Subject: Low-cost robot vacuum and mop for hard floors

Hello,

We sell small household goods online, mostly to people in flats with tile, laminate or wooden floors. They ask for a cheap round robot vacuum cleaner that also wipes the floor. We expect to sell 200,000 a year, and the factory cost should stay near US$6 with the battery.

It should pass under furniture with 50 mm of clear height, measure no more than 250 mm across and weigh no more than 350 g. It must pick up dust, hair, sand and small crumbs, and wipe a strip at least 130 mm wide with a damp pad that comes off for washing. It should carry 25 g of dust and water. Tile edges up to 1 mm high must not stop it.

Buyers won't set up an app or a map. One button starts and stops it, and it must get away from walls and chair legs by itself, on dry floors and on ones it has just wetted. We want at least 0.12 m/s and 0.7 hours on a charge. It charges from an ordinary 5 V supply through a USB-C socket.

The dust must come out without tools and without turning the robot over. The top is what sells it in pictures, so please let no screws or handles show there.

Tell us plainly what it won't do at this price.

Regards,
Purchasing, floor care

---

**What the brief comes down to**

The body weighs about 315 g, or 3.1 N. The pad bears 0.3 N of it, and half of the rest, 1.4 N, stands on the driven wheels. I assume a tyre grip of 0.6 dry and 0.3 wet, which gives 0.8 N of pull dry and 0.4 N wet. A damp pad and the rolling parts drag about 0.2 N. Every mechanism has to live within these small forces. A press on the button adds 2.5 N, and a push on the lid 3 N.

**Design decisions**

1. **Escaping from walls with one motor.** Two driven wheels with a bumper and switches would fit in 250 x 50 mm, but they need a second motor and gear train, a moving bumper and sensors. The cost aim rules them out. Instead, one motor drives two wheels on a solid axle in a turret that swivels endlessly. A vertical spindle drives the axle through a crown gear.
   - Running straight, the spindle carries 0.2 N x 10.3 mm / 2 = 1.0 N mm. The greased washer above the turret resists with about 1.2 N mm, so the turret should keep its heading; that margin is thin and is to be tested.
   - At a wall the pull rises until the tyres slip. The spindle then carries 0.4 x 10.3 / 2 = 2 N mm wet, or 4 N mm dry, and swings the turret until the robot is free.

2. **Finding room for the drive motor.** Above the gears, a 12.5 mm flat motor would bring the top to 34.2 + 12.5 + 2.8 = 49.5 mm, which leaves only 0.5 mm under 50 mm furniture. It hangs beside the turret's well instead, and no wire has to cross the swivel.
   - The gears are 10:40, 14:70 and 10:20, or 40:1. A 10:50 second stage would put the motor's axis 27.5 mm from the spindle, and its 12.2 mm radius would cut into the well's 18.2 mm. With 14:70 the axis lies at 33.5 mm and clears it.
   - 6,000 rpm / 40 = 150 rpm, and a 20.6 mm tyre then runs at 0.16 m/s.
   - The axle needs 0.2 N x 10.3 mm = 2 mN m. The motor gives 0.35 x 40 = 14 mN m before losses, and about 8 after them.
   - With the button pressed, each tyre carries 1.6 N at 3.1 mm from its bearing. That puts 6 MPa in the 2 mm stainless axle.

3. **Lifting dirt with a weak blower.** A roller brush needs a third motor or more gears, and winds up hair. I use suction alone. A 50 mm impeller sits directly on a second flat motor at 7,000 rpm, so its tip runs at 18 m/s. I expect about 200 Pa shut off and 1.1 l/s, both to be tested.
   - So little air needs a narrow slot, 54 x 4.2 mm at its mouth, 2.5 mm above the floor. There 1.1 l/s gives about 5 m/s, and nearly 6 at the top of the tapered riser.
   - A soft lip behind the mouth gathers what the air misses.
   - The air leaves through 17 floor vents, 630 mm² in all, at under 2 m/s, so it stirs up little dust.

4. **Wiping without lifting the tyres.** A rigidly held pad would take weight off the wheels as soon as it was a little too thick. The mop plate therefore floats on two posts. Two 0.025 N/mm springs, compressed by 4.5 mm, give 0.22 N, and with the plate's own weight the pad presses with 0.3 N. A pad 0.5 mm thicker adds only 0.025 N. The pad is 150 mm wide, hangs on hook-and-loop strips, and its long edges turn up by 1.2 mm to meet tile edges.

5. **Emptying it from a clean top.** A drawer in the side could not slip down over the nozzle's riser and the blower's inlet, and would need sliding seals there. The bin lifts out upward instead, under a lid with no handle. A push on the lid's rear edge releases a bought push-push latch, which raises it 4 mm for a fingertip. The bin slips over riser and blower inlet with a 0.15 mm gap, so no gasket pushes it up. The top plate is screwed from below.
   - With filter and weir 7 mm lower, only about 20 ml of the bin would lie below the filter's face, and fluff might block it early. The pad soaks up at most 4 g of water, and the other 21 g, as dust half as dense as water, takes 42 ml. With 40 cm² round the filter, the bin holds 20 + 7 x 4 = 48 ml. This costs 4 mm of headroom.
   - Between weir and bin cover 3.2 mm stay free. The weir's rear edge alone passes 54 x 3.2 = 173 mm², nearly the 190 mm² at the riser's top.

6. **Holding the charge.** 1.9 W for 0.7 h needs 1.33 Wh. A 400 mAh cell at 3.7 V holds 1.48 Wh when new, but falls short once it has lost more than a tenth. A 500 mAh cell holds 1.85 Wh, and less a fifth still 1.48. Cell and motors stay small, which also serves the mass limit.
   - One board, 76 x 22 mm, carries charger, controller, switch and two motor switches.
   - The controller cuts both motors after 1 s over 0.8 A. A jammed drive draws 0.8 + 0.3 = 1.1 A, and a jammed blower 1.3 A.
   - Four leads end in plugs. The charge plug is of a larger series, so 5 V fits no other header.

7. **Closing the body.** The shell is 220 mm across, with two side notches and a front boss that reaches 47 mm. Six screws from below join it to the base. Two posts end 0.3 mm under the deck and support it when a hand leans on the top.

**Making it at 200,000 a year**

- Injection moulding suits nearly all the plastic pieces, with 0.75° of draft on deep walls and skins mostly 1.2 mm thick.
- ABS: base, shell, top plate, lid, gearbox plate, nozzle, scroll cover, mop plate, rear wheels.
- Acetal: turret, its cap, both pinions and the spindle gear. PA6: cluster and crown gears, drive wheels, washer and gearbox cover. Most of them run greased on steel or on each other.
- PP: bin, bin cover and filter frame, which have snaps that flex, and the impeller. Smoked PC: button, so that the charge lamp shines through.
- The turret splits at the axle, so its half bearings need no slide.
- Tyres: moulded natural rubber. Lip: extruded TPE cut to length. Filter: die-cut felt. Pad: hot-pressed felt. Cell tape: die-cut foam. Mop springs: coiled stainless wire. Board: etched FR4 with reflowed parts.
- Spindle and axle: stainless steel, knurled under their pressed hubs.
- Bought: motors, cell, latch, switch, USB-C socket, connectors, pins, screws, hook-and-loop strips.

**Assembly and service**

1. Press crown gear and wheels on the axle; stretch on the tyres.
2. Press the pinion on the spindle, push it up the turret's neck and lay on the washer.
3. Fit motor, motor pinion and gear pin to the gearbox plate. Add turret and cluster gear. Press on the spindle gear while the turret is still open, then close axle and cap.
4. Lower this unit into the base and screw on its cover.
5. Fit rear wheels, mop plate, lip and nozzle.
6. Fit blower motor, impeller and scroll cover.
7. Fit cell, socket and board; plug in the cell last.
8. Fit button, latch and lid to the shell and screw on the top plate. Fit filter, frame and cover to the bin and seat it, close the body, stick on the pad.

The user removes only the lid, the bin with its cover, filter and frame, and the pad. Six screws open the body for repair.

**Check against the brief**

The drop sensors and the changes for tile edges asked for below are not yet in the model that follows, and they hold up its release.

- 50 mm headroom: met, 47 mm over the boss, and up to 0.4 mm more there from the stretched tyres.
- 250 mm across: met, 220 mm.
- 350 g: met, 315 g by design; weigh the first samples.
- 130 mm wiped strip, washable pad: met, 150 mm.
- 25 g of dust and water: to be tested. The pad takes 4 g of water, and the bin's 48 ml exceed the 42 ml that 21 g of dust fill at half the density of water; that density is to be tested with real dust. So is whether fluff blocks the filter, or the 3.2 mm over the weir, before the bin is full, and whether the filter frame still pulls out easily by a tab only 3.6 mm high.
- Dust, hair, sand, small crumbs: to be tested. Rice is too heavy for this airflow.
- 1 mm tile edges: not met from a standstill on a wet floor, otherwise to be tested. The turret clears the floor by 1.7 mm, but the tyres need a grip of 0.48 to climb, against 0.3 wet. The rear wheels need 1.4 N x 0.46 = 0.6 N to climb and the lip about 0.2 N to fold, against 0.4 N of wet grip less 0.2 N of drag, so the robot relies on a run-up. More grip may not be enough: the washer holds the turret straight only up to 1.2 x 2 / 10.3 = 0.23 N of pull, and above that only the scrub of the tyres keeps it from swinging aside. The run-up brings 0.315 x 0.16² / 2 = 4.0 mJ, against 1.4 N x 1 mm = 1.4 mJ to lift either end. From a standstill on a wet floor these sums say that it sticks, so larger wheels, grippier tyres and a firmer hold on the turret, which must still let it swing at walls, are to be worked out before release.
- Getting free, dry and wet: to be tested. The wet margin is 2 N mm against 1.2, before any scrub of the tyres.
- 0.12 m/s: met, 0.16 m/s at 3.7 V. The motor loses 0.9 V at its rated 0.2 A, so at the 3.1 V cut-off 0.16 x (3.1 - 0.9) / (3.7 - 0.9) = 0.13 m/s remain.
- 0.7 h: met, 1.85 / 1.9 = 0.97 h with a new cell, and 1.48 / 1.9 = 0.78 h with one that has lost a fifth of its capacity.
- One button, 5 V through USB-C: to be tested. Button, socket and charger are there, but starting and stopping depend on the controller's program.
- Emptying from above without tools: met, the lid draws off by hand and the bin lifts out by two grips, each with 15.5 mm of room for a finger.
- No screws or handles on top: met, top plate and shell are screwed from below and the lid is pushed open.
- US$6: not costed. Quotes for all pieces and assembly, with the drop sensors, must be added up before release. One motor for driving and steering, no obstacle sensors, a direct-driven blower and moulded bearings serve the cost aim.

It has no drop sensor, so it can fall down stairs. It could strike someone below, so infrared drop sensors round the base must have the drive motor braked before a wheel reaches the edge; with the current merely cut, the robot would roll on for 4.0 mJ / 0.2 N = 20 mm or more. Their number and places are to be worked out, and they add to the cost. As the motor runs only one way, the robot then waits at the edge to be lifted away. It wanders at random, and its 54 mm mouth needs many passes. How much weight the axle bears from a leaning hand is to be tested.

design.py (build123d, millimetres) builds the pieces and their assembly, and ends with product, the parts list, where each made piece names the folder of its shop programs. Its other words: bodies: what moves as one, the first standing still; joins: how the copies of a body hold; joints: a tree, each at 0 in the pose drawn; after: joints that move first; holds_by: the pair that keeps a setting, or hand, or load; lifted: off the floor for this move; stops: copies that meet at the end of a range; couples: gears, screws, belts and cables; followers: pushed along until they touch; rolls: how it runs on the floor; springs: their two ends; cables: drawn only; order: each copy with the way it comes from, and how far; show: about six seconds of the product at work; comes_out: pulls right out; along: threaded on before the wire is fixed; yearly: how many are made in a year; spec: the ratings, loads, sizes and flows of such a product; turn: leaves its place by turning; aside: pushed off its place meanwhile; drives: what moves each axis; tools: tool points with their payload; tolerances: datums, sizes and fits that matter, by piece. Part 1 of 2:

FILE: design.py
"""Slim round robot vacuum and mop with a bump-and-go turret. Front is +y; it stands on its wheels."""
from math import acos, cos, hypot, pi, radians, sin, sqrt, tan

from build123d import *


ADD, CUT = Mode.ADD, Mode.SUBTRACT
FOOT = (Align.CENTER, Align.CENTER, Align.MIN)
CENTRE = [(0, 0)]


def both_sides(*places):
    return [(side * x, y) for x, y in places for side in (1, -1)]


def polar(r, degrees):
    return r * cos(radians(degrees)), r * sin(radians(degrees))


# ---- Mouldings in general
WALL = 1.2
DRAFT = 0.75  # degrees
LEAD = 0.3  # lead-in chamfer
SHAFT_D, PRESS_D, CLOSE_D, RUN_D = 2.0, 1.95, 2.1, 2.15  # steel shafts; bores pressed on a knurl or flat, close-running and running
PRESS_BAND, PIN_SEAT_D = 0.035, 1.98  # plus or minus on the pressed hubs; the captive gear pin's lighter seat in ABS
LARGE_D, LARGE_L, LARGE_PILOT, LARGE_BOSS, LARGE_CLEAR = 2.6, 8, 2.05, 5.5, 2.9  # tapping screw 2.6 x 8
SMALL_D, SMALL_L, SMALL_PILOT, SMALL_BOSS, SMALL_CLEAR = 2.3, 6, 1.8, 4.8, 2.6  # tapping screw 2.3 x 6
FLANGED_L, FLANGED_D = 5, 7  # washer-head tapping screw 2.3 x 5
RIB = 0.9  # behind faces that show

# ---- Shell and top
BODY_R, TOP_Z, SKIRT_Z = 110, 46, 6
CREASE_R, CREASE_Z = 109.5, 42.8
RIM_R, RIM_Z = 102.5, 45.3
DECK_Z = 44.4  # floor of the groove round the plate
CEILING_Z = DECK_Z - WALL
PLATE_R, PLATE_BORDER = 100, 3
PANEL_Z = TOP_Z - WALL  # underside of plate and lid inside their borders
NOTCH_Y, NOTCH_W, NOTCH_R, NOTCH_FLARE = 31, 7.5, 103.2, 9  # the rear flank flares by this angle
BOSS_Y, BOSS_D, BOSS_Z, SCALLOP_D = 98, 18.5, 47, 24
BUTTON_Y, BUTTON_D, BUTTON_EDGE_Z, BUTTON_HOLE_D = 36, 23, 45, 26
SLEEVE_Z, BUTTON_TRAVEL, BUTTON_PLAY = 38, 0.3, 0.4  # the play above the flange keeps the switch from being held down
FLANGE_R, FLANGE_T, LEDGE_Z, DOME_T = 14, 1.2, 41.7, 1.8  # the flange is caught between the shell's ledge and the top plate
FLANGE_Z = DECK_Z - BUTTON_PLAY - FLANGE_T
GATE_FLAT = 13.4  # a flat on the flange keeps the gate's stub off the shell
LID_HALF, LID_FRONT, LID_CORNER, SEAM = 66.4, 1, 10, 2
HATCH_HALF, HATCH_R, HATCH_FRONT, HATCH_SKIRT_Z = 62, 90, -5, 40  # opening under the lid
TABS, TAB_W, TAB_GRIP, TAB_Z = both_sides((44, LID_FRONT)), 12, 3, 43  # the lid's two tabs reach under the top plate
LID_GAP, LID_TILT, LID_WAY, LID_OFF = 0.25, 15, 25, 110  # the lid is tilted and drawn off
LID_HEEL, LID_SINK = 1.5, 0.8  # the lid rocks on its front edge; behind it the deck is sunk so that the rear can be pushed down
LATCH_Y, LATCH_Z, LATCH_L, LATCH_W, LATCH_H = -94.7, 42.4, 8, 6, 12  # push-push latch and its seat
LATCH_PUSH, LATCH_POP, JAW_OPEN = 1, 4, 40  # pushed in by 1, it lifts the lid by 4 and opens its jaws
STRIKER_Z, STRIKER_HEAD, STRIKER_H, STRIKER_W = 40.4, 3, 1.6, 3
LID_PUSH, LID_POP = (round(travel / radians(LID_FRONT - LATCH_Y), 2) for travel in (LATCH_PUSH, LATCH_POP))  # degrees
WINDOW_R, SPOKE_W = 96.5, 6  # the deck is a frame under the plate
PLATE_SCREWS = both_sides((24, 93), (77, -7), (75, -54))
PLATE_BOSS_Z = 38.8
SCREW_CIRCLE_R, TOWER_Z = 99, 35
BODY_SCREWS = [polar(SCREW_CIRCLE_R, 60 * k) for k in range(6)]

# ---- Base
UNDER_Z = 5
FLOOR_Z = UNDER_Z + WALL
BASE_GAP, BASE_RIM_Z = 0.25, 9.5
SLOT_Y, SLOT_L, SLOT_W, MOUTH_Z, RISER_Z, NOZZLE_WALL = -14, 54, 4.2, 2.5, 27, 1.15
LIP_Y = SLOT_Y - SLOT_W / 2 - NOZZLE_WALL
LIP_L, LIP_T, LIP_RAKE, LIP_Z = 56, 0.5, 20, 0.3
LIP_HEAD, LIP_HEAD_W, LIP_SQUEEZE, LIP_RIBS = 1.5, 2.6, 0.25, 7
EAR_Z = 13  # tops of the bosses for nozzle and scroll cover
NOZZLE_SCREWS, NOZZLE_EAR_D, NOZZLE_EAR_H = both_sides((31.6, SLOT_Y)), 7.4, 4
REAR_X, REAR_Y, REAR_D, REAR_W, REAR_PIN_L = 62, -65, 22, 7, 18
REAR_Z = REAR_D / 2
HOOD_HALF, SNAP_THROAT = 4.7, 1.4
POSTS, POST_D, POST_Z = both_sides((33, 2)), 9, CEILING_Z - 0.3  # they carry a hand that leans on the top
CLIPS = [(56, -14), (47, 10), (-62, -6), (-46, 12)]

# ---- Floating mop: two springs and its own weight press it on the floor with 0.3 N, and 0.05 N more for each mm that it rises
MOP_Y, PAD_W, PAD_T, PAD_FLAT = -41, 150, 1, 17
PAD_BEND_R, PAD_RISE, PAD_TIP = 10, 20, 1.5  # both long edges are turned up, to ride over tile edges
STRIP_L, STRIP_W, STRIP_PITCH, HOOK_T, LOOP_T = 146, 8, 8.8, 0.7, 0.5
MOP_Z, MOP_T, MOP_W = PAD_T + LOOP_T + HOOK_T, 1, 26.8
MOP_TOP = MOP_Z + MOP_T
MOP_DROP, MOP_LIFT = 1, UNDER_Z - MOP_TOP
MOP_POSTS, MOP_SLEEVE_Z, MOP_PLAY = both_sides((62, 0)), 12, 0.25
MOP_POST_Z = MOP_SLEEVE_Z + MOP_DROP
MOP_PILOT_Z = MOP_POST_Z - FLANGED_L - 1
MOP_SPRINGS, SPRING_SEAT_Z = both_sides((40, 0)), 16
SPRING_D, SPRING_WIRE, SPRING_COILS, SPRING_FREE = 4.2, 0.25, 22, 17.3  # 0.025 N/mm
SPRING_L = SPRING_SEAT_Z - MOP_TOP

# ---- Drive: 10:40 and 14:70 in module 0.5 and 10:20 in module 0.6 make 40:1
MODULE, CROWN_MODULE, PRESSURE, BACKLASH, SHIFT = 0.5, 0.6, radians(20), 0.06, 0.3
PINION_N, CLUSTER_N, CLUSTER_PINION_N, SPINDLE_N, CROWN_N = 10, 40, 14, 70, 20
TURRET_Y, TURRET_R, TURRET_TOP, TURRET_FOOT = 72, 16, 21.8, 2.3
CLUSTER_X = -MODULE * (CLUSTER_PINION_N + SPINDLE_N) / 2
MOTOR_X = CLUSTER_X - MODULE * (PINION_N + CLUSTER_N) / 2
WASHER_D, WASHER_BORE, WASHER_T = 14, 8, 1
WASHER_FLAT = 6.6  # keeps the gate's stub off the dust rim
GEARBOX_Z = TURRET_TOP + WASHER_T
GEARBOX_FLOOR = GEARBOX_Z + WALL
GEARBOX_R, GEARBOX_TAIL_R, GEARBOX_TOP = 20.5, 13.5, 34.2
GEARBOX_SCREWS = [(25, 0), (-22, 20.5), (-22, -20.5)]  # from the turret's axis
WELL_R, NECK_D, NECK_LAND_Z, NECK_Z = 17, 6, 24.6, 27.4
PINION_L, CROWN_PINION_Z, CLUSTER_Z, GEARS_TOP = 4, 14.2, 26, 31.6
GEAR_PIN_Z, GEAR_PIN_L, SPINDLE_Z, SPINDLE_L = 23.7, 10, 14, 20
TYRE_D, TYRE_BORE, TYRE_W, TYRE_X = 20, 15.8, 3.5, 6.6
WHEEL_D, BEAD_W, BEAD_H = 16.5, 1.1, 0.7  # the tyre's seat, and the bead that keeps it there
TYRE_ROOM, RELIEF_L = 11, 7  # the radius that roof and windows leave free for a tyre, which is 20.6 across once it is stretched on
AXLE_Z, AXLE_L = TYRE_D / 2, 29.2
HUB_IN, HUB_OUT, CROWN_HUB_X = 5.6, 10.8, 0.5  # along the axle
THRUST_GAP, END_GAP = 0.06, 0.2  # the mesh pushes crown and right wheel against the right wall, which so sets its depth
TURRET_SCREWS = [(0, 10.2), (0, -10.2)]
TURRET_SEAT_Z = AXLE_Z - 1

# ---- Flat motors of the RF-300 pattern
MOTOR_D, MOTOR_L, MOTOR_PILOT, MOTOR_SHAFT = 24.4, 12.5, 6.2, 6
MOTOR_FLAT, MOTOR_FLAT_L = 0.6, 4  # the D-cut of the shaft: from the axis, and its length to the shoulder
MOTOR_HOLES = [(0, 8), (0, -8)]

# ---- Blower and bin
FAN_Y, FAN_D, FAN_BLADES, FAN_Z = -58, 50, 15, 8.2
FAN_MOTOR_Z, SOCKET_Z = FLOOR_Z + MOTOR_L, 16
SCROLL_R, SCROLL_STEP, SCROLL_Z, SCROLL_TOP = 26.5, 3, 15, 22.8
OUTLET_X, OUTLET_Y, TONGUE_R = 38, -20, 3.4  # from the impeller's axis
SCROLL_SCREWS = [(28, 28), (-28, 28), (-30.5, -30.5), (36, -11)]
VENTS, VENT_PITCH, VENT_W, VENT_L = 7, 4.2, 3, 13
SIDE_VENTS, SIDE_BANKS, OUTLET_W, OUTLET_Z = 5, both_sides((83.5, -45)), 13, 20.6
SOCKET_GRIP, SOCKET_PLAY = 0.1, 0.05
INLET_R, GRILLE_Z, GRILLE_SPOKES = 19, 25.6, 8
SEAL_GAP = 0.15  # the bin slips 4 deep over riser and blower inlet, so nothing pushes it up
BIN_WALL, BIN_HALF, BIN_FRONT, BIN_R, BIN_Z, BIN_TOP = 1, 44, -9, 86.5, 24.1, 42.2
BIN_PORT_R, WEIR_Z, FILTER_Z, FILTER_T = INLET_R + WALL + SEAL_GAP, 39, 36.5, 1  # 48 ml lie below the filter's face
COLLAR_R = BIN_PORT_R + 1.1
CLASP_Y, CLASP_W, CLASP_GRIP, LUG_Z = -56, 8, 0.7, 36  # the two clasps of the bin's cover
GRIP_Y, GRIP_L, GRIP_OUT = -34, 20, 2.5  # 15.5 stay free for a finger between grip and hatch
SNAP_Z, SNAP_H, SNAP_W = 26.6, 0.5, 3  # two lugs on the bin's collar, under which the filter frame's tongues catch
GUIDE_Z, GUIDE_GAP, GUIDE_ANGLE, GUIDE_T = 27, 0.25, 33, 1.5  # fins that funnel the bin to its seat
SIDE_GUIDES_Y, REAR_GUIDE_X = (-20, -69), 18
SCROLL_GAP = 0.2

# ---- Electrics
CELL_Y, CELL_L, CELL_W, CELL_T, CELL_GAP, TAPE_T = 9.5, 37, 30.5, 5.3, 0.8, 1  # 503035 with its protection module
BOARD_L, BOARD_W, BOARD_T, BOARD_CORNER, BOARD_TOP = 76, 22, 1.6, 2, 22
BOARD_Z = BOARD_TOP - BOARD_T
BOARD_HOLES, BOARD_SCREW_L = both_sides((16, 0)), 8
JST = {"PH": dict(pitch=2, ends=1.9, width=4.5, height=6, plugged=8, hole=0.75),
       "XH": dict(pitch=2.5, ends=2.4, width=5.75, height=7, plugged=9.8, hole=1)}
HEADER_Y = -5
HEADERS = {"charge": (-32, 2, "XH"), "drive": (-23.5, 2, "PH"), "cell": (24, 3, "PH"), "blower": (33, 2, "PH")}  # x, poles and series: 5 V fits no other header
SWITCH_W, SWITCH_H, PLUNGER_H, PLUNGER_D = 6, 3.5, 5, 3.5  # 6 x 6 x 5 tactile switch
USB_ANGLE, USB_W, USB_H, USB_L, USB_R = 195, 12, 6, 13, 109.8
USB_SCREWS = [tuple(Vector(USB_R - USB_L + 3, side * (USB_W / 2 + 2.7)).rotate(Axis.Z, USB_ANGLE))[:2] for side in (1, -1)]  # their flanges hold the socket down
WIRE_D = 0.9  # 28 AWG


# ======== Features that many pieces share
def lean(height):
    """How far a drafted wall leans over that height."""
    return abs(height) * tan(radians(DRAFT))


def prism(plans, z0, z1, mode=ADD, draft=DRAFT):
    """One plan outline or a list of them, drawn at z0 and narrowing toward z1."""
    faces = [f for plan in (plans if isinstance(plans, list) else [plans]) for f in plan.faces()]
    faces = [Pos(0, 0, z0) * (f if f.normal_at().Z * (z1 - z0) > 0 else -f) for f in faces]
    return extrude(faces, abs(z1 - z0), taper=draft, mode=mode)


def tub(plan, z0, z1, radius, mode=ADD):
    """A drafted prism whose far edge is rounded."""
    with BuildPart() as body:
        prism(plan, z0, z1)
        fillet(body.edges().group_by(Axis.Z)[-1 if z1 > z0 else 0], radius)
    add(body.part, mode=mode)


def cones(places, d0, z0, d1, z1, mode=ADD):
    (z0, d0), (z1, d1) = sorted([(z0, d0), (z1, d1)])
    with Locations(*[(x, y, z0) for x, y in places]):
        if d0 == d1:
            Cylinder(d0 / 2, z1 - z0, align=FOOT, mode=mode)
        else:
            Cone(d0 / 2, d1 / 2, z1 - z0, align=FOOT, mode=mode)


def pegs(places, d, z0, z1, mode=ADD):
    """Drafted bosses or cores, d across at z0."""
    cones(places, d, z0, d - 2 * lean(z1 - z0), z1, mode)


def holes(places, d, mouth, end, lead=LEAD):
    """Straight holes with a lead-in at the mouth."""
    cones(places, d, mouth, d, end, CUT)
    if lead:
        cones(places, d + 2 * lead, mouth, d, mouth + (lead if end > mouth else -lead), CUT)


def outline(points, plane=Plane.XY):
    """A closed figure; a third number rounds that corner."""
    with BuildSketch() as figure:
        Polygon(*[p[:2] for p in points], align=None)
        for x, y, *radius in points:
            if radius:
                fillet(figure.vertices().sort_by_distance((x, y, 0))[0], radius[0])
    return plane * figure.sketch


def turned(points, mode=ADD, at=(0, 0)):
    """A body of revolution through (radius, height) points."""
    revolve(Pos(*at) * outline(points, Plane.XZ), Axis((*at, 0), (0, 0, 1)), mode=mode)


def slab(length, width, radius=0, at=(0, 0), turn=0):
    with BuildSketch() as plan:
        with Locations(Pos(*at) * Rot(0, 0, turn)):
            RectangleRounded(length, width, radius) if radius else Rectangle(length, width)
    return plan.sketch


def disc(radius, at=(0, 0)):
    with BuildSketch() as plan:
        with Locations(at):
            Circle(radius)
    return plan.sketch


def bar(a, b, width):
    """A round-ended strip from a to b."""
    middle = (Vector(a) + Vector(b)) / 2
    with BuildSketch() as plan:
        SlotCenterPoint(middle, b, width)
    return plan.sketch


def curved_bar(points, width):
    with BuildSketch() as plan:
        SlotArc(Edge.make_three_point_arc(*points), width)
    return plan.sketch


def tongue(section, width):
    """A finger of that (y, z) section, which hangs down and has draft on its sides."""
    heights = [z for _, z in section]
    with BuildPart() as finger:
        extrude(outline(section, Plane.YZ), width, both=True)
        prism(slab(width, 2 * BODY_R), max(heights), min(heights), Mode.INTERSECT)
    return finger.part


def moved(places, x=0, y=0):
    return [(u + x, v + y) for u, v in places]


def scaled(place, factor):
    return place[0] * factor, place[1] * factor


# ======== Shell, top plate, lid and button
def notch_outlines(grow=0):
    """The right and the left notch."""
    front, rear, flare = NOTCH_Y + NOTCH_W / 2 + grow, NOTCH_Y - NOTCH_W / 2 - grow, tan(radians(NOTCH_FLARE))
    floor_x = sqrt(NOTCH_R ** 2 - rear ** 2)
    with BuildSketch() as plan:
        Polygon((floor_x - 10, front), (floor_x - 10, rear + 10 * flare), (floor_x + 15, rear - 15 * flare), (floor_x + 15, front), align=None)
        Circle(NOTCH_R - grow, mode=CUT)
        mirror(about=Plane.YZ)
    return plan.sketch


def cut_notches(grow):
    """The two notches, or their backing; they widen upward."""
    prism(notch_outlines(grow + lean(TOP_Z - SKIRT_Z)), TOP_Z, UNDER_Z - 1, CUT)


def shell_room():
    inner = CREASE_R - WALL
    with BuildPart() as room:
        turned([(0, SKIRT_Z), (BODY_R - WALL, SKIRT_Z), (inner, CREASE_Z - 0.9, 0.6), (RIM_R + 2, CEILING_Z), (0, CEILING_Z)])
        cut_notches(WALL)
    return room.part


def lid_outline(grow=0, radius=PLATE_R):
    depth = 2 * BODY_R
    with BuildSketch() as plan:
        with Locations((0, LID_FRONT - depth / 2)):
            RectangleRounded(2 * (LID_HALF + grow), depth + 2 * grow, LID_CORNER + grow)
        Circle(radius, mode=Mode.INTERSECT)
    return plan.sketch


def hatch_outline(grow=0):
    with BuildSketch() as plan:
        Circle(HATCH_R + grow)
        with Locations((0, HATCH_FRONT + grow)):
            Rectangle(2 * (HATCH_HALF + grow), BODY_R, align=(Align.CENTER, Align.MAX), mode=Mode.INTERSECT)
        fillet(plan.vertices(), 8 + grow)
    return plan.sketch


def tab_notches(grow=0):
    """Where the lid's tabs pass through the deck."""
    rear, front = HATCH_FRONT - 1, LID_FRONT + SEAM + TAB_GRIP + 0.6
    return [slab(TAB_W + 0.8 + 2 * grow, front - rear + 2 * grow, at=(x, (front + rear) / 2)) for x, _ in TABS]


def lid_well(grow=0):
    """The sunk part of the deck, under the lid."""
    return lid_outline(LID_GAP + grow, PLATE_R + LID_GAP + grow) & slab(2 * BODY_R, BODY_R, at=(0, HATCH_FRONT - 15 + grow - BODY_R / 2))


def latch_pocket(grow=0):
    return slab(LATCH_L + 3.2 + 2 * grow, LATCH_W + 0.8 + 2 * grow, at=(0, LATCH_Y))


SPOKES = [((0, LID_FRONT + SEAM + 0.5), (0, BOSS_Y - BOSS_D / 2 - 0.5)), *[((0, BUTTON_Y), p) for p in (polar(SCREW_CIRCLE_R, 40), polar(SCREW_CIRCLE_R, 140))]]


def deck_windows():
    with BuildSketch() as plan:
        Circle(WINDOW_R)
        add(lid_outline(SEAM + SPOKE_W - 1, BODY_R), mode=CUT)
        for a, b in SPOKES:
            add(bar(a, b, SPOKE_W), mode=CUT)
        add(tab_notches(SPOKE_W - 1), mode=CUT)
        add(disc(FLANGE_R + 3, (0, BUTTON_Y)), mode=CUT)
        add(disc(SCALLOP_D / 2 + 1.5, (0, BOSS_Y)), mode=CUT)
        with Locations(*PLATE_SCREWS, *BODY_SCREWS):
            Circle(5.5, mode=CUT)
        add(slab(2 * BODY_R, BODY_R, at=(0, PLATE_SCREWS[-1][1] - BODY_R / 2)), mode=CUT)
    return plan.sketch


def usb_outline(r0, r1, width, side=0):
    """A rectangle in the charge socket's own direction."""
    return Rot(0, 0, USB_ANGLE) * slab(r1 - r0, width, at=((r0 + r1) / 2, side))


def make_shell():
    cup_z = PLATE_BOSS_Z - WALL
    with BuildPart() as shell:
        turned([(0, SKIRT_Z), (BODY_R, SKIRT_Z), (CREASE_R, CREASE_Z, 0.5), (RIM_R, RIM_Z, 0.3), (RIM_R - 0.1, DECK_Z), (0, DECK_Z)])
        cut_notches(0)
        lips = slab(2 * BODY_R, NOTCH_W + 2 * lean(TOP_Z - SKIRT_Z) - 0.1, at=(0, NOTCH_Y))
        prism(lips, TOP_Z, DECK_Z, CUT)  # the rim ends at the notches
        turned([(0, CREASE_Z), (BOSS_D / 2 + 0.1, CREASE_Z), (BOSS_D / 2, BOSS_Z, 0.5), (0, BOSS_Z)], at=(0, BOSS_Y))
        add(shell_room(), mode=CUT)
        pegs([(0, BOSS_Y)], BOSS_D - 2 * WALL, CREASE_Z - 2, BOSS_Z - WALL, CUT)
        prism([bar(a, b, WALL) for a, b in SPOKES], CEILING_Z, CEILING_Z - 2)  # ribs under the deck
        # Button sleeve, with a ledge and a key for the flange
        pegs([(0, BUTTON_Y)], 2 * (FLANGE_R + 0.2 + WALL), CEILING_Z, LEDGE_Z - WALL)
        pegs([(0, BUTTON_Y)], BUTTON_D + 2.8, LEDGE_Z - WALL, SLEEVE_Z)
        pegs([(0, BUTTON_Y)], 2 * (FLANGE_R + 0.2), DECK_Z, LEDGE_Z, CUT)
        pegs([(0, BUTTON_Y)], BUTTON_D + 0.4, LEDGE_Z, SLEEVE_Z, CUT)
        holes([(0, BUTTON_Y)], BUTTON_D + 0.3, LEDGE_Z, LEDGE_Z - LEAD)
        prism(slab(1.6, 1.4, at=(0, BUTTON_Y - FLANGE_R + 0.1)), LEDGE_Z, DECK_Z - 0.2, draft=0)
        # Sunk deck, hatch, notches for the lid's tabs, and the latch's pocket
        prism(lid_well(WALL), CEILING_Z, CEILING_Z - LID_SINK, draft=0)
        prism(hatch_outline(WALL), CEILING_Z, HATCH_SKIRT_Z)
        prism(latch_pocket(WALL), CEILING_Z, LATCH_Z - WALL)
        prism(hatch_outline(), DECK_Z, HATCH_SKIRT_Z, CUT)
        prism(lid_well(), DECK_Z, DECK_Z - LID_SINK, CUT, draft=0)
        prism(tab_notches(), DECK_Z, TAB_Z - 0.6, CUT, draft=0)
        prism(latch_pocket(), DECK_Z, LATCH_Z, CUT)
        prism(slab(LATCH_L + 0.2, LATCH_W + 0.2, at=(0, LATCH_Y)), LATCH_Z, LATCH_Z - WALL, CUT, draft=0)
        # Cups for the top plate's bosses
        pegs(PLATE_SCREWS, SMALL_BOSS + 2.8, CEILING_Z, cup_z)
        pegs(PLATE_SCREWS, SMALL_BOSS + 0.4, DECK_Z, PLATE_BOSS_Z, CUT)
        holes(PLATE_SCREWS, SMALL_CLEAR, PLATE_BOSS_Z, cup_z, lead=0)
        # Bosses for the six body screws, tied to the wall
        pegs(BODY_SCREWS, LARGE_BOSS + 2 * lean(CEILING_Z - TOWER_Z), CEILING_Z, TOWER_Z)
        prism([bar(p, scaled(p, (CREASE_R - 1.1) / SCREW_CIRCLE_R), 1.1) for p in BODY_SCREWS], CREASE_Z, TOWER_Z + 3)
        prism([bar(p, scaled(p, (RIM_R + 3.5) / SCREW_CIRCLE_R), 1.1) for p in BODY_SCREWS], CEILING_Z + 0.2, CREASE_Z, draft=0)
        holes(BODY_SCREWS, LARGE_PILOT, TOWER_Z, TOWER_Z + LARGE_L - 0.5)
        # Notch for the charge socket
        prism(usb_outline(BODY_R - 4, BODY_R + 2, USB_W + 0.6), SKIRT_Z, FLOOR_Z + USB_H + 0.1, CUT)
        prism(deck_windows(), DECK_Z, CEILING_Z, CUT, draft=0)
    return shell.part


def plate_outline(inset=0):
    with BuildSketch() as plan:
        Circle(PLATE_R - inset)
        add(lid_outline(SEAM + inset, BODY_R), mode=CUT)
        add(disc(SCALLOP_D / 2 + inset, (0, BOSS_Y)), mode=CUT)
        add(disc(BUTTON_HOLE_D / 2 + inset, (0, BUTTON_Y)), mode=CUT)
        fillet(plan.vertices().sort_by(Axis.Y)[:2], 0.5)
    return plan.sketch


def make_top_plate():
    moat_z = TOP_Z - RIB
    with BuildPart() as moats:
        cones(PLATE_SCREWS, SMALL_BOSS + 3.4, PANEL_Z, SMALL_BOSS + 1.6, moat_z)
        prism(plate_outline(PLATE_BORDER), PANEL_Z, moat_z, Mode.INTERSECT, draft=0)
    with BuildPart() as plate:
        prism(plate_outline(), DECK_Z, TOP_Z, draft=0)
        fillet(plate.edges().group_by(Axis.Z)[-1], 0.3)
        prism(plate_outline(PLATE_BORDER), DECK_Z, PANEL_Z, CUT, draft=0)
        # Each boss stands in a moat and is cored into the skin, so that it leaves no sink mark
        add(moats.part, mode=CUT)
        pegs(PLATE_SCREWS, SMALL_BOSS + 0.1, moat_z, PLATE_BOSS_Z)
        holes(PLATE_SCREWS, SMALL_PILOT, PLATE_BOSS_Z, moat_z)
    return plate.part


def striker_section():
    """The arrow head round which the latch's jaws close."""
    half = [(RIB / 2, PANEL_Z), (RIB / 2, STRIKER_Z + STRIKER_H), (STRIKER_HEAD / 2, STRIKER_Z + STRIKER_H), (STRIKER_HEAD / 2, STRIKER_Z + 0.9), (0.7, STRIKER_Z)]
    return half + [(-x, z) for x, z in half[::-1]]


def tab_section():
    toe, top = LID_FRONT + SEAM + TAB_GRIP, TAB_Z + WALL
    return [(LID_FRONT - 1.1, DECK_Z), (LID_FRONT - 1, TAB_Z), (toe, TAB_Z), (toe, top - 0.5), (toe - 1, top), (LID_FRONT, top), (LID_FRONT, DECK_Z)]


def make_lid():
    """Push its rear edge and it pops up for a fingertip; push again and it is latched."""
    heel = lid_outline() & slab(2 * BODY_R, 2 * LID_HEEL, at=(0, LID_FRONT))
    with BuildPart() as lid:
        prism(lid_outline(), PANEL_Z, TOP_Z, draft=0)
        fillet(lid.edges().group_by(Axis.Z)[-1], 0.3)
        # Underneath: the heel that it rocks on, a spigot that centres it in the hatch, tabs and striker
        prism(heel, PANEL_Z, DECK_Z, draft=0)
        prism(hatch_outline(-LID_GAP) - hatch_outline(-LID_GAP - RIB), PANEL_Z, TAB_Z, draft=0)
        for x, _ in TABS:
            extrude(outline(tab_section(), Plane.YZ.offset(x)), TAB_W / 2, both=True)
        extrude(outline(striker_section(), Plane.XZ.offset(-LATCH_Y)), STRIKER_W / 2, both=True)
    return lid.part


SLIDER_L, SLIDER_W, JAW_T = 5.6, 3.8, 0.9


def make_latch():
    """The case of the push-push latch: a flange above its seat, and two snap wings below."""
    half, foot, under = LATCH_L / 2, LATCH_Z - LATCH_H, LATCH_Z - WALL - 0.05
    wing = [(half - 0.5, foot + 2), (half, foot + 2), (half, under - 2.5), (half + 0.5, under - 0.4), (half + 0.5, under), (half - 0.1, under), (half - 0.5, under - 2.5)]
    with BuildPart() as case:
        prism(slab(LATCH_L, LATCH_W, at=(0, LATCH_Y)), foot, LATCH_Z, draft=0)
        prism(slab(LATCH_L + 2.4, LATCH_W, at=(0, LATCH_Y)), LATCH_Z, LATCH_Z + 0.8, draft=0)
        prism([slab(1.6, 3.6, at=p) for p in both_sides((half, LATCH_Y))], foot + 2, under + 0.3, CUT, draft=0)
        for side in (1, -1):
            extrude(outline([(side * x, z) for x, z in wing], Plane.XZ.offset(-LATCH_Y)), 1.5, both=True)
        prism(slab(SLIDER_L + 0.1, SLIDER_W + 0.1, at=(0, LATCH_Y)), LATCH_Z + 0.8, foot + 1, CUT, draft=0)
    return case.part


def make_latch_slider():
    """Its sprung slider, drawn latched."""
    with BuildPart() as slider:
        prism(slab(SLIDER_L, SLIDER_W, at=(0, LATCH_Y)), LATCH_Z - LATCH_H + 1 + LATCH_PUSH, STRIKER_Z, draft=0)
    return slider.part


def make_latch_jaw():
    """One of the slider's two jaws. The case keeps it shut; it springs open on its film hinge as it rises out."""
    outer, tip, hook = SLIDER_L / 2, RIB / 2 + 0.15, STRIKER_Z + STRIKER_H + 0.05
    section = [(outer - JAW_T, STRIKER_Z), (outer, STRIKER_Z), (outer, hook + 1), (tip, hook + 1), (tip, hook), (outer - JAW_T, hook)]
    with BuildPart() as jaw:
        extrude(outline(section, Plane.XZ), SLIDER_W / 2, both=True)
    return jaw.part


def make_button():
    """A domed cap, smoke-tinted: black until the charge lamp shines through it."""
    r, top = BUTTON_D / 2, FLANGE_Z + FLANGE_T
    with BuildPart() as button:
        with BuildSketch(Plane.XZ):
            with BuildLine():
                Polyline((0, TOP_Z), (0, TOP_Z - DOME_T))
                inside = TangentArc((0, TOP_Z - DOME_T), (r - WALL - 0.1, BUTTON_EDGE_Z - DOME_T + 0.2), tangent=(1, 0))
                Polyline(inside @ 1, (r - WALL, SLEEVE_Z), (r - 0.1, SLEEVE_Z), (r, FLANGE_Z), (FLANGE_R, FLANGE_Z), (FLANGE_R, top), (r, top), (r - 0.05, BUTTON_EDGE_Z))
                TangentArc((0, TOP_Z), (r - 0.05, BUTTON_EDGE_Z), tangent=(1, 0))
            make_face()
        revolve(axis=Axis.Z)
        fillet(button.edges().filter_by(GeomType.CIRCLE).filter_by_position(Axis.Z, BUTTON_EDGE_Z - 0.01, BUTTON_EDGE_Z + 0.01), 0.4)
        # A cross-shaped stem stands on the switch's plunger
        prism([slab(SWITCH_W + 0.6, WALL + 0.1, turn=turn) for turn in (0, 90)], TOP_Z - 1, BOARD_TOP + PLUNGER_H, draft=0.55)
        prism(slab(2, 2, at=(0, -FLANGE_R - 0.05)), FLANGE_Z, top, CUT, draft=0)  # keyway
        prism(slab(2, FLANGE_R, at=(GATE_FLAT + 1, 0)), FLANGE_Z, top, CUT, draft=0)
    return button.part


# ======== Base
def scroll_outline(grow=0):
    """The blower's spiral of four arcs with its outlet, about the impeller's axis."""
    h, r = SCROLL_STEP / 2, SCROLL_R + grow
    tongue = (h + sqrt(r * r - (OUTLET_Y + grow - h) ** 2), OUTLET_Y + grow)
    with BuildSketch() as plan:
        with BuildLine():
            RadiusArc(tongue, (h + r, h), -r)
            for k, centre in enumerate([(-h, h), (-h, -h), (h, -h)]):
                arc = CenterArc(centre, r + (k + 1) * SCROLL_STEP, 90 * k, 90)
            Polyline(arc @ 1, (OUTLET_X + grow, (arc @ 1).Y), (OUTLET_X + grow, OUTLET_Y + grow), tongue)
        make_face()
        fillet(plan.vertices().sort_by_distance((*tongue, 0))[0], TONGUE_R - grow)
        fillet(plan.vertices().group_by(Axis.X)[-1], 1.5 + grow)
    return plan.sketch


def slot_outline(grow=0):
    return slab(SLOT_L + 2 * grow, SLOT_W + 2 * grow, 1.5 + grow, at=(0, SLOT_Y))


def outlet_outline():
    """The open end of the scroll, about the impeller's axis."""
    return slab(6, OUTLET_W, at=(OUTLET_X + 1, OUTLET_Y - 2 - OUTLET_W / 2))


def guide_fin(foot, flare, back=WALL):
    """A fin beside a wall of the bin at y = 0. Its top slopes away toward +y, and catches a bin that is that far off."""
    top, far = GUIDE_Z + flare / tan(radians(GUIDE_ANGLE)), GUIDE_GAP + flare
    section = [(GUIDE_GAP - lean(GUIDE_Z - foot), foot), (GUIDE_GAP, GUIDE_Z), (far, top), (far + back, top), (far + back + lean(top - foot), foot)]
    with BuildPart() as fin:
        extrude(outline(section, Plane.YZ), GUIDE_T, both=True)
        prism(slab(GUIDE_T, BODY_R), foot, top, Mode.INTERSECT, draft=0.55)
    return fin.part


def hood(grow):
    """The pocket of a rear wheel, or its hood, about the wheel's place."""
    r = REAR_D / 2 + 1 + grow
    with BuildPart() as pocket:
        with BuildSketch(Plane.YZ):
            with Locations((0, REAR_Z)):
                Circle(r)
            Polygon((-r, REAR_Z), (-r - 0.2, UNDER_Z), (r + 0.2, UNDER_Z), (r, REAR_Z), align=None)
        extrude(amount=10, both=True)
        prism(slab(2 * (HOOD_HALF + grow), 3 * r), UNDER_Z, REAR_Z + r + 1, Mode.INTERSECT)
    return pocket.part


def pin_way():
    """The slot up which a wheel pin is pushed, in section."""
    half, seat = RUN_D / 2, REAR_Z - (RUN_D - SHAFT_D) / 2
    with BuildSketch(Plane.YZ) as section:
        Polygon((-half - 0.1, UNDER_Z), (half + 0.1, UNDER_Z), (half, seat), (-half, seat), align=None)
        with Locations((0, seat)):
            Circle(half)
    return section.sketch


def wheel_bay():
    """A hood whose walls bear on the wheel pin, four barbed fingers that keep the pin in, and two end posts."""
    half, throat = RUN_D / 2, SNAP_THROAT / 2
    finger = [(half + 0.08, FLOOR_Z), (half + 1.1, FLOOR_Z), (half + 0.9, REAR_Z + 0.5), (half, REAR_Z + 0.5), (half, REAR_Z - 0.2),
              (throat, REAR_Z - 0.75), (throat, REAR_Z - 1), (half, REAR_Z - 2)]
    with BuildPart() as bay:
        add(hood(WALL))
        split(bisect_by=Plane.XY.offset(FLOOR_Z))
        add(hood(0), mode=CUT)
        extrude(pin_way(), REAR_PIN_L / 2, both=True, mode=CUT)
        for x, _ in both_sides((REAR_PIN_L / 2 - 1.1, 0)):
            for side in (1, -1):
                extrude(outline([(side * u, v) for u, v in finger], Plane.YZ.offset(x)), 0.9, both=True)
        prism([slab(WALL, 2.4, at=p) for p in both_sides((REAR_PIN_L / 2 + 1.1, 0))], FLOOR_Z, REAR_Z + 0.5)
    return bay.part


def base_tray():
    """The floor with its rim, which runs round the backs of the notches."""
    r, grow = BODY_R - WALL - BASE_GAP, WALL + BASE_GAP + 0.15
    with BuildPart() as room:
        turned([(0, FLOOR_Z), (r - 1.4, FLOOR_Z, 0.6), (r - 1.3, BASE_RIM_Z), (0, BASE_RIM_Z)])
        prism(notch_outlines(grow + WALL), FLOOR_Z, BASE_RIM_Z, CUT)
    with BuildPart() as tray:
        turned([(0, UNDER_Z), (r - 1, UNDER_Z), (r, SKIRT_Z), (r - 0.1, BASE_RIM_Z - LEAD), (r - 0.1 - LEAD, BASE_RIM_Z), (0, BASE_RIM_Z)])
        prism(notch_outlines(grow), BASE_RIM_Z, UNDER_Z, CUT)
        add(room.part, mode=CUT)
    return tray.part


def vent_outlines():
    """630 mm2 in all, so that the air leaves at under 2 m/s and stirs no dust."""
    with BuildSketch() as plan:
        with Locations((OUTLET_X - 2.5 - VENT_PITCH * (VENTS - 1) / 2, FAN_Y + OUTLET_Y - 2.5 - VENT_L / 2)):
            with GridLocations(VENT_PITCH, 0, VENTS, 1):
                SlotOverall(VENT_L, VENT_W, rotation=90)
        with Locations(*SIDE_BANKS):
            with GridLocations(0, VENT_PITCH, 1, SIDE_VENTS):
                SlotOverall(VENT_L, VENT_W)
    return plan.sketch


def make_base():
    well, fan, wheels = (0, TURRET_Y), (0, FAN_Y), both_sides((REAR_X, REAR_Y))
    gearbox, board = moved(GEARBOX_SCREWS, y=TURRET_Y), moved(BOARD_HOLES, y=BUTTON_Y)
    low_bosses = moved(SCROLL_SCREWS, y=FAN_Y) + NOZZLE_SCREWS
    sleeves, pockets = moved(MOP_POSTS, y=MOP_Y), moved(MOP_SPRINGS, y=MOP_Y)
    with BuildPart() as base:
        add(base_tray())
        # Cradle of the charge socket
        prism(usb_outline(BODY_R - 5, BODY_R, USB_W + 0.4), BASE_RIM_Z, FLOOR_Z, CUT)
        prism(usb_outline(BODY_R - 5, USB_R, USB_W), UNDER_Z, FLOOR_Z, draft=0)
        prism([usb_outline(USB_R - USB_L, USB_R - 4.5, WALL, side * (USB_W / 2 + 0.7)) for side in (1, -1)], FLOOR_Z, FLOOR_Z + USB_H - 1)
        pegs(USB_SCREWS, SMALL_BOSS + 0.2, FLOOR_Z, FLOOR_Z + USB_H)
        holes(USB_SCREWS, SMALL_PILOT, FLOOR_Z + USB_H, FLOOR_Z + 0.3)
        # Sleeves for the mop plate's posts, and pockets for its springs
        pegs(sleeves, SMALL_BOSS + 2 * (MOP_PLAY + WALL), FLOOR_Z, MOP_SLEEVE_Z)
        pegs(sleeves, SMALL_BOSS + 2 * MOP_PLAY, UNDER_Z, MOP_SLEEVE_Z, CUT)
        pegs(pockets, SPRING_D + 0.8 + 2 * WALL, FLOOR_Z, SPRING_SEAT_Z + WALL)
        pegs(pockets, SPRING_D + 0.8, UNDER_Z, SPRING_SEAT_Z, CUT)
        holes(sleeves, SMALL_BOSS + 2 * MOP_PLAY - 0.1, UNDER_Z, UNDER_Z + LEAD)
        holes(pockets, SPRING_D + 0.7, UNDER_Z, UNDER_Z + LEAD)
        # Lower scroll, motor socket, the lead's way out and the exhaust vents
        prism(Pos(*fan) * scroll_outline(WALL), FLOOR_Z, SCROLL_Z)
        prism(Pos(*fan) * scroll_outline(lean(SCROLL_Z - FLOOR_Z)), SCROLL_Z, FLOOR_Z, CUT)
        prism(Pos(*fan) * outlet_outline(), SCROLL_Z, FLOOR_Z, CUT)
        foot, grip = MOTOR_D / 2 + SOCKET_PLAY, MOTOR_D / 2 - SOCKET_GRIP  # the socket's foot is clear of the can; four fingers grip it with their tips
        turned([(foot, FLOOR_Z), (foot + 1.3, FLOOR_Z), (foot + 1.15, SOCKET_Z), (grip + 0.45, SOCKET_Z), (grip, SOCKET_Z - 0.8), (grip, SOCKET_Z - 2),
                (foot + 0.03, SOCKET_Z - 2.6)], at=fan)
        prism([slab(5, 1.6, at=moved([polar(MOTOR_D / 2, turn)], *fan)[0], turn=turn) for turn in (90, 180, 270)], SOCKET_Z, FLOOR_Z, CUT)
        prism([slab(5, 4.6, at=(MOTOR_D / 2, FAN_Y)), slab(5, 2.8, at=(SCROLL_R + 2, FAN_Y))], SOCKET_Z, FLOOR_Z, CUT)
        groove = [slab(7, 1, at=(MOTOR_D / 2 + 9.5, FAN_Y + side * (WIRE_D + 0.45))) for side in (1, -1)]
        prism(groove, FLOOR_Z, FLOOR_Z + WALL, draft=0)  # pinches the lead, clear of the impeller
        prism(vent_outlines(), UNDER_Z, FLOOR_Z, CUT, draft=0)
        pegs(low_bosses, SMALL_BOSS + 0.2, FLOOR_Z, EAR_Z)
        holes(low_bosses, SMALL_PILOT, EAR_Z, FLOOR_Z + 0.3)
        # Opening for the nozzle and the scraper lip
        prism(slot_outline(NOZZLE_WALL + 0.05) + slab(LIP_L + 0.4, 2 * (LIP_T + 0.1) + 2, at=(0, LIP_Y + 1)), UNDER_Z, FLOOR_Z, CUT, draft=0)
        # Fins that guide the bin: two at each side, and one on each post in front of it
        side_fin, front_fin = guide_fin(FLOOR_Z, 6.5), guide_fin(FLOOR_Z, HATCH_FRONT - BIN_FRONT, 3)
        with Locations(*[Pos(side * BIN_HALF, y) * Rot(0, 0, -90 * side) for y in SIDE_GUIDES_Y for side in (1, -1)]):
            add(side_fin)
        with Locations(*[(x, BIN_FRONT) for x, _ in POSTS]):
            add(front_fin)
        # Ribs: across under the board, and from the well to the front towers
        ribs = [both_sides((SCREW_CIRCLE_R - 6, BUTTON_Y)), (well, (0, BUTTON_Y)), *[(well, p) for p in gearbox], *zip(gearbox, BODY_SCREWS[1:3])]
        prism([bar(a, b, WALL) for a, b in ribs], FLOOR_Z, EAR_Z)
        # Screw towers, with cups that locate the shell's bosses
        pegs(BODY_SCREWS, 8.6, FLOOR_Z, TOWER_Z + 1.5)
        pegs(BODY_SCREWS, 6.2, UNDER_Z, TOWER_Z - WALL, CUT)
        holes(BODY_SCREWS, LARGE_BOSS + 0.3, TOWER_Z + 1.5, TOWER_Z, lead=0.2)
        holes(BODY_SCREWS, LARGE_CLEAR, TOWER_Z, TOWER_Z - WALL, lead=0)
        pegs(POSTS, POST_D, FLOOR_Z, POST_Z)
        pegs(POSTS, POST_D - 2 * WALL, UNDER_Z, POST_Z - WALL, CUT)
        # Turret well, and bosses for gearbox and board, cored from below
        pegs([well], 2 * (WELL_R + WALL), FLOOR_Z, GEARBOX_Z)
        pegs([well], 2 * WELL_R, UNDER_Z, GEARBOX_Z, CUT)
        for places, d, pilot, top, depth in [(gearbox, LARGE_BOSS, LARGE_PILOT, GEARBOX_Z, LARGE_L), (board, SMALL_BOSS, SMALL_PILOT, BOARD_Z, BOARD_SCREW_L)]:
            pegs(places, d + 2 * lean(top - FLOOR_Z), FLOOR_Z, top)
            holes(places, pilot, top, top - depth)
            pegs(places, d - 2, UNDER_Z, top - depth - WALL, CUT)
        pegs([(0, BUTTON_Y), *both_sides((BOARD_L / 2 - 9, BUTTON_Y))], 2.6, FLOOR_Z, BOARD_Z)  # rests under switch and headers
        # Fence round the cell, and wire clips
        off = CELL_GAP + WALL / 2
        ends = [bar((x, y - 2), (x, y + 2), WALL) for x, y in both_sides((CELL_L / 2 + off, CELL_Y + 7), (CELL_L / 2 + off, CELL_Y - 7))]
        sides = [bar(*both_sides((8, CELL_Y + side * (CELL_W / 2 + off))), WALL) for side in (1, -1)]
        prism(ends + sides, FLOOR_Z, FLOOR_Z + CELL_T)
        pegs([(x + side * 2.3, y) for x, y in CLIPS for side in (1, -1)], 2, FLOOR_Z, FLOOR_Z + 5)
        # Rear wheel bays
        pocket, bay = hood(0), wheel_bay()
        with Locations(*wheels):
            add(pocket, mode=CUT)
        extrude([Pos(*p) * pin_way().face() for p in wheels], REAR_PIN_L / 2 + 0.2, both=True, mode=CUT)
        with Locations(*wheels):
            add(bay)
    return base.part


LIP_TRAIL = (UNDER_Z - LIP_Z) * tan(radians(LIP_RAKE))
LIP_SECTION = [(-LIP_TRAIL - LIP_T, LIP_Z), (-LIP_TRAIL, LIP_Z), (0, UNDER_Z), (0, FLOOR_Z + LIP_HEAD), (-LIP_HEAD_W, FLOOR_Z + LIP_HEAD), (-LIP_HEAD_W, FLOOR_Z),
               (-LIP_T, FLOOR_Z), (-LIP_T, UNDER_Z)]


def make_scraper_lip():
    """A thin blade, raked back so that a tile's edge folds it with about 0.2 N."""
    with BuildPart() as lip:
        extrude(outline(LIP_SECTION, Plane.YZ), LIP_L / 2, both=True)
    return lip.part


def make_nozzle():
    """Mouth and riser in one. About 1.1 l/s rise in it at 5 to 6 m/s, which carries sand and crumbs; it is also the beam that clamps the lip."""
    behind = LIP_Y - LIP_HEAD_W / 2 + 0.2
    ribs = [slab(1.1, LIP_HEAD_W, at=((LIP_L - 5) * (k / (LIP_RIBS - 1) - 0.5), behind)) for k in range(LIP_RIBS)]
    with BuildPart() as nozzle:
        prism(slot_outline(NOZZLE_WALL), EAR_Z, RISER_Z)
        chamfer(nozzle.edges().group_by(Axis.Z)[-1], 0.5)
        prism(slot_outline(NOZZLE_WALL), EAR_Z, MOUTH_Z)
        prism(slab(LIP_L - 3.9, LIP_HEAD_W, at=(0, behind)), EAR_Z, EAR_Z + WALL, draft=0)
        prism(ribs, EAR_Z, FLOOR_Z + LIP_HEAD - LIP_SQUEEZE)
        prism(bar(*NOZZLE_SCREWS, SLOT_W + 1), EAR_Z, EAR_Z + NOZZLE_EAR_H)  # ties the ears to the riser
        pegs(NOZZLE_SCREWS, NOZZLE_EAR_D, EAR_Z, EAR_Z + NOZZLE_EAR_H)
        pegs(NOZZLE_SCREWS, NOZZLE_EAR_D - 2 * WALL, EAR_Z + NOZZLE_EAR_H, EAR_Z + WALL, CUT)
        holes(NOZZLE_SCREWS, SMALL_CLEAR, EAR_Z + WALL, EAR_Z, lead=0)
        prism(slot_outline(), MOUTH_Z, RISER_Z, CUT)
        prism(slab(SLOT_L + 4, 4, at=(0, SLOT_Y - SLOT_W / 2 - 0.5)), MOUTH_Z, UNDER_Z, CUT, draft=0)  # the lip closes the mouth's rear
    return nozzle.part


def make_rear_wheel():
    r, half = REAR_D / 2, REAR_W / 2
    side = [(RUN_D / 2, half + 0.5), (RUN_D / 2 + LEAD, half + 0.8), (2.2, half + 0.8), (2.3, WALL / 2), (r - 1.5, WALL / 2), (r - 1.4, half), (r - 0.3, half)]
    with BuildPart() as wheel:
        with BuildSketch(Plane.XZ):
            with BuildLine():
                Polyline(*[(u, -v) for u, v in side[::-1]], *side)
                ThreePointArc(side[-1], (r, 0), (r - 0.3, -half))  # crowned tread
            make_face()
        revolve(axis=Axis.Z)
    return wheel.part


def make_mop_plate():
    """It backs the whole pad, and hangs on two posts that slide in the base."""
    edge, flat = MOP_W / 2, PAD_FLAT / 2 + 0.2
    half = [(edge, MOP_TOP), (edge, MOP_Z), (flat + 0.5, PAD_T + 0.05), (flat, PAD_T + 0.05), (flat - 0.05, MOP_Z)]
    with BuildPart() as plate:
        extrude(outline(half + [(-y, z) for y, z in half[::-1]], Plane.YZ), PAD_W / 2, both=True)
        pegs(MOP_POSTS, SMALL_BOSS, MOP_TOP, MOP_POST_Z)
        chamfer(plate.edges().group_by(Axis.Z)[-1], LEAD)
        holes(MOP_POSTS, SMALL_PILOT, MOP_POST_Z, MOP_PILOT_Z)
        pegs(MOP_POSTS, SMALL_BOSS - 2 * WALL, MOP_Z, MOP_PILOT_Z - WALL, CUT)
        cones(MOP_SPRINGS, SPRING_D - 2 * SPRING_WIRE - 0.1, MOP_TOP, SPRING_D - 1.4, MOP_TOP + 1.5)
    return plate.part


def make_mop_spring():
    with BuildPart() as spring:
        Cylinder(SPRING_D / 2, SPRING_L, align=FOOT)
        Hole(SPRING_D / 2 - SPRING_WIRE)
    return spring.part


def make_mop_pad():
    """Its long edges are hot-pressed up by 1.2."""
    with BuildPart() as pad:
        with BuildSketch(Plane.YZ):
            with BuildLine():
                ends = []
                for z, r in ((0, PAD_BEND_R + PAD_T), (PAD_T, PAD_BEND_R)):
                    flat = Line((0, z), (PAD_FLAT / 2, z))
                    bend = JernArc(flat @ 1, (1, 0), r, PAD_RISE)
                    ends.append(PolarLine(bend @ 1, PAD_TIP, PAD_RISE) @ 1)
                Line(*ends)
                mirror(about=Plane.YZ)
            make_face()
        extrude(amount=PAD_W / 2, both=True)
    return pad.part


def make_strip(thickness):
    with BuildPart() as strip:
        prism(slab(STRIP_L, STRIP_W, 2), 0, thickness, draft=0)
    return strip.part


# ======== Gearbox and turret, about the turret's axis
def involute(angle):
    return tan(angle) - angle


def gear_outline(count, shift, turn=0, module=MODULE):
    """Involute teeth; one is centred turn degrees from +x."""
    pitch = module * count / 2
    base, tip, root = pitch * cos(PRESSURE), pitch + module * (1 + shift), pitch - module * (1.25 - shift)
    half = (pi / 2 + 2 * shift * tan(PRESSURE) - BACKLASH / module) / count + involute(PRESSURE)
    start = max(base, root)

    def flank(r, k, side):
        return polar(r, turn + 360 * k / count + side * (half - involute(acos(min(base / r, 1)))) * 180 / pi)

    edges = []
    for k in range(count):
        for side in (-1, 1):
            edges.append(Edge.make_three_point_arc(*[flank(r, k, side) for r in (start, (start + tip) / 2, tip)]))
            if root < base:
                edges.append(Edge.make_line(flank(root, k, side), flank(base, k, side)))
        edges.append(Edge.make_three_point_arc(flank(tip, k, -1), polar(tip, turn + 360 * k / count), flank(tip, k, 1)))
        edges.append(Edge.make_three_point_arc(flank(root, k, 1), polar(root, turn + 360 * (k + 0.5) / count), flank(root, k + 1, -1)))
    return Face(Wire.combine(edges)[0])

def motor_bore(mouth, end):
    """A D-shaped bore that is pressed on a motor's shaft."""
    with BuildSketch() as plan:
        Circle(PRESS_D / 2)
        add(slab(SHAFT_D, 1, at=(0, MOTOR_FLAT + 0.5)), mode=CUT)
    prism(plan.sketch, mouth, end, CUT, draft=0)
    cones(CENTRE, PRESS_D + 2 * LEAD, mouth, PRESS_D - 2 * LEAD - 0.2, mouth + 2 * LEAD + 0.1, CUT)


def make_motor_pinion():
    with BuildPart() as pinion:
        prism(gear_outline(PINION_N, SHIFT), 0, PINION_L, draft=0)
        motor_bore(0, PINION_L)
    return pinion.part


def make_spindle_pinion():
    with BuildPart() as pinion:
        prism(gear_outline(PINION_N, SHIFT, module=CROWN_MODULE), 0, PINION_L, draft=0)
        holes(CENTRE, PRESS_D, PINION_L, 0)
    return pinion.part


def make_cluster_gear():
    with BuildPart() as gear:
        prism(gear_outline(CLUSTER_N, -SHIFT, 180 / CLUSTER_N), CLUSTER_Z, CLUSTER_Z + 2, draft=0)
        prism(gear_outline(CLUSTER_PINION_N, SHIFT), CLUSTER_Z + 2, GEARS_TOP, draft=0)
        turned([(2.3, CLUSTER_Z), (7.8, CLUSTER_Z), (7.7, CLUSTER_Z + 0.7), (2.4, CLUSTER_Z + 0.7)], CUT)
        holes(CENTRE, RUN_D, CLUSTER_Z, GEARS_TOP)
    return gear.part


def make_spindle_gear():
    low, top = CLUSTER_Z + 2.5, GEARS_TOP - 0.5
    rim = MODULE * SPINDLE_N / 2 - 2.2
    with BuildPart() as gear:
        prism(gear_outline(SPINDLE_N, -SHIFT, 180 / SPINDLE_N), low, top, draft=0)
        pegs(CENTRE, 2 * rim, low, top - WALL, CUT)
        pegs(CENTRE, NECK_D + 2.8, top - WALL, NECK_Z + 0.2)  # the turret hangs on this ring when the robot is lifted
        pegs(CENTRE, NECK_D + 0.8, NECK_Z + 0.2, top - WALL, CUT)
        cones(CENTRE, 4.4, NECK_Z + 0.2, 4.5, top - WALL)
        cones(CENTRE, 4.4, top, 4.4, GEARS_TOP)
        holes(CENTRE, PRESS_D, NECK_Z + 0.2, GEARS_TOP)
    return gear.part


CROWN_IN, CROWN_OUT = 5.9, 7
CROWN_TIP, CROWN_ROOT = CROWN_MODULE * (PINION_N / 2 - 0.85 + SHIFT), CROWN_MODULE * (PINION_N / 2 + 1.3 + SHIFT)


def crown_gap(radius):
    """The gap between two crown teeth at that radius: the rack that the pinion rolls on there."""
    pitch, rolling = CROWN_MODULE * PINION_N / 2, radius * PINION_N / CROWN_N
    angle = acos(pitch * cos(PRESSURE) / rolling)
    half = rolling * ((pi / 2 + 2 * SHIFT * tan(PRESSURE)) / PINION_N + involute(PRESSURE) - involute(angle)) + BACKLASH / 2
    points = [(max(half - (z - rolling) * tan(angle), 0.13), z) for z in (CROWN_TIP - 0.05, CROWN_ROOT - 0.2)] + [(0.12, CROWN_ROOT)]
    return outline(points + [(-u, v) for u, v in points[::-1]], Plane.YZ.offset(radius))


def make_crown_gear():
    """Its z is the distance along the axle from the spindle."""
    back = CROWN_ROOT + WALL
    with BuildPart() as gap:
        loft([crown_gap(r) for r in (CROWN_IN - 0.1, (CROWN_IN + CROWN_OUT) / 2, CROWN_OUT + 0.05)], ruled=True)
    with BuildPart() as gear:
        turned([(0, CROWN_HUB_X), (2.1, CROWN_HUB_X), (2.2, CROWN_ROOT + 0.1), (CROWN_IN, CROWN_ROOT + 0.1), (CROWN_IN, CROWN_TIP),
                (CROWN_OUT, CROWN_TIP), (CROWN_OUT, back), (2.2, back), (2.2, HUB_IN), (0, HUB_IN)])
        with PolarLocations(0, CROWN_N):
            add(gap.part, mode=CUT)
        holes(CENTRE, PRESS_D, CROWN_HUB_X, HUB_IN)
    return gear.part


def shaft_profile(length):
    r = SHAFT_D / 2
    return [(0, 0), (r - 0.2, 0), (r, LEAD), (r, length - LEAD), (r - 0.2, length), (0, length)]


def steel_shaft(length):
    with BuildPart() as shaft:
        turned(shaft_profile(length))
    return shaft.part


def make_spindle():
    """Knurled under the pinion and the spindle gear."""
    return steel_shaft(SPINDLE_L)


def make_axle():
    """Knurled under the crown gear and both wheels."""
    return steel_shaft(AXLE_L)


def make_drive_wheel():
    """Its z is the distance along the axle from the spindle."""
    r, web, edge, middle = WHEEL_D / 2, HUB_IN + WALL, TYRE_X + TYRE_W, TYRE_X + TYRE_W / 2
    bead = [(r, middle - BEAD_W / 2), (r + BEAD_H, middle - BEAD_W / 2), (r + BEAD_H, middle + BEAD_W / 2 - LEAD), (r + BEAD_H - LEAD, middle + BEAD_W / 2), (r, middle + BEAD_W / 2)]
    with BuildPart() as wheel:
        turned([(0, HUB_IN), (r - 0.04, HUB_IN), *bead, (r - 0.01, edge - LEAD), (r - 0.2, edge), (r - 1.1, edge),
                (r - 1.2, web), (2.3, web), (2.2, HUB_OUT), (0, HUB_OUT)])
        holes(CENTRE, PRESS_D, HUB_IN, HUB_OUT)
    return wheel.part


def make_tyre():
    """Stretched 4% over its wheel; its groove takes the wheel's bead."""
    r, low, high = TYRE_BORE / 2, (TYRE_W - BEAD_W) / 2, (TYRE_W + BEAD_W) / 2
    with BuildPart() as tyre:
        turned([(r, 0), (TYRE_D / 2, 0, 0.9), (TYRE_D / 2, TYRE_W, 0.9), (r, TYRE_W), (r, high), (r + BEAD_H + 0.15, high), (r + BEAD_H + 0.15, low), (r, low)])
    return tyre.part


def bearing_walls(root):
    """The two walls in which the axle runs, outside the wheels, at the height of their root."""
    with BuildSketch() as plan:
        with Locations(*[(side * (HUB_OUT + gap - lean(root - AXLE_Z) + WALL / 2), 0) for side, gap in ((1, THRUST_GAP), (-1, END_GAP))]):
            Rectangle(WALL, 2 * TURRET_R)
        Circle(TURRET_R - WALL / 2, mode=Mode.INTERSECT)
    return plan.sketch


def cut_axle_bore():
    with Locations((0, 0, AXLE_Z)):
        Cylinder(RUN_D / 2, AXLE_L - 2, rotation=(0, 90, 0), mode=CUT)


def make_turret():
    roof, r = TURRET_TOP - WALL, TURRET_R - lean(TURRET_TOP - AXLE_Z)
    rim, hub = WASHER_D / 2 + 0.15, CROWN_PINION_Z + PINION_L + 0.2
    with BuildPart() as turret:
        turned([(0, hub), (2.4, hub), (2.5, roof), (r - WALL, roof, 0.5), (TURRET_R - WALL, AXLE_Z), (TURRET_R, AXLE_Z), (r, TURRET_TOP, 1.2),
                (rim + 1.2, TURRET_TOP), (rim + 1.1, TURRET_TOP + 0.7), (rim + 0.1, TURRET_TOP + 0.7), (rim, TURRET_TOP), (NECK_D / 2 + 0.03, TURRET_TOP),
                (NECK_D / 2 - 0.02, NECK_Z - 0.5), (NECK_D / 2 - LEAD, NECK_Z - 0.2), (0, NECK_Z - 0.2)])
        prism([slab(TYRE_W + 1, RELIEF_L, 0.6, at=p) for p in both_sides((TYRE_X + TYRE_W / 2, 0))], roof, AXLE_Z + TYRE_ROOM, CUT)  # reliefs over the tyres
        prism(bearing_walls(roof), roof, AXLE_Z)
        cut_axle_bore()
        pegs(TURRET_SCREWS, SMALL_BOSS + 2 * lean(roof - TURRET_SEAT_Z), roof, TURRET_SEAT_Z)
        holes(TURRET_SCREWS, SMALL_PILOT, TURRET_SEAT_Z, TURRET_SEAT_Z + SMALL_L - 1)
        pegs(TURRET_SCREWS, SMALL_PILOT, TURRET_SEAT_Z + SMALL_L - 1, roof, CUT)
        holes(CENTRE, CLOSE_D, hub, NECK_Z)  # the spindle runs here, and keeps the turret upright against the tyres' pull
    return turret.part


def wheel_windows():
    inner, outer = HUB_IN - 0.35, TYRE_X + TYRE_W + 0.6
    length = 2 * sqrt(TYRE_ROOM ** 2 - (AXLE_Z - TURRET_FOOT - WALL) ** 2)
    return [slab(outer - inner, length, 0.6, at=p) for p in both_sides(((inner + outer) / 2, 0))]


CROWN_PIT_Z = AXLE_Z - CROWN_OUT - 0.3


def crown_pit(grow=0):
    """The blister in the cap's floor that the crown gear dips into."""
    return slab(HUB_IN - CROWN_TIP + 0.6 + 2 * grow, 6.6 + 2 * grow, 0.5 + grow, at=((HUB_IN + CROWN_TIP) / 2, 0))
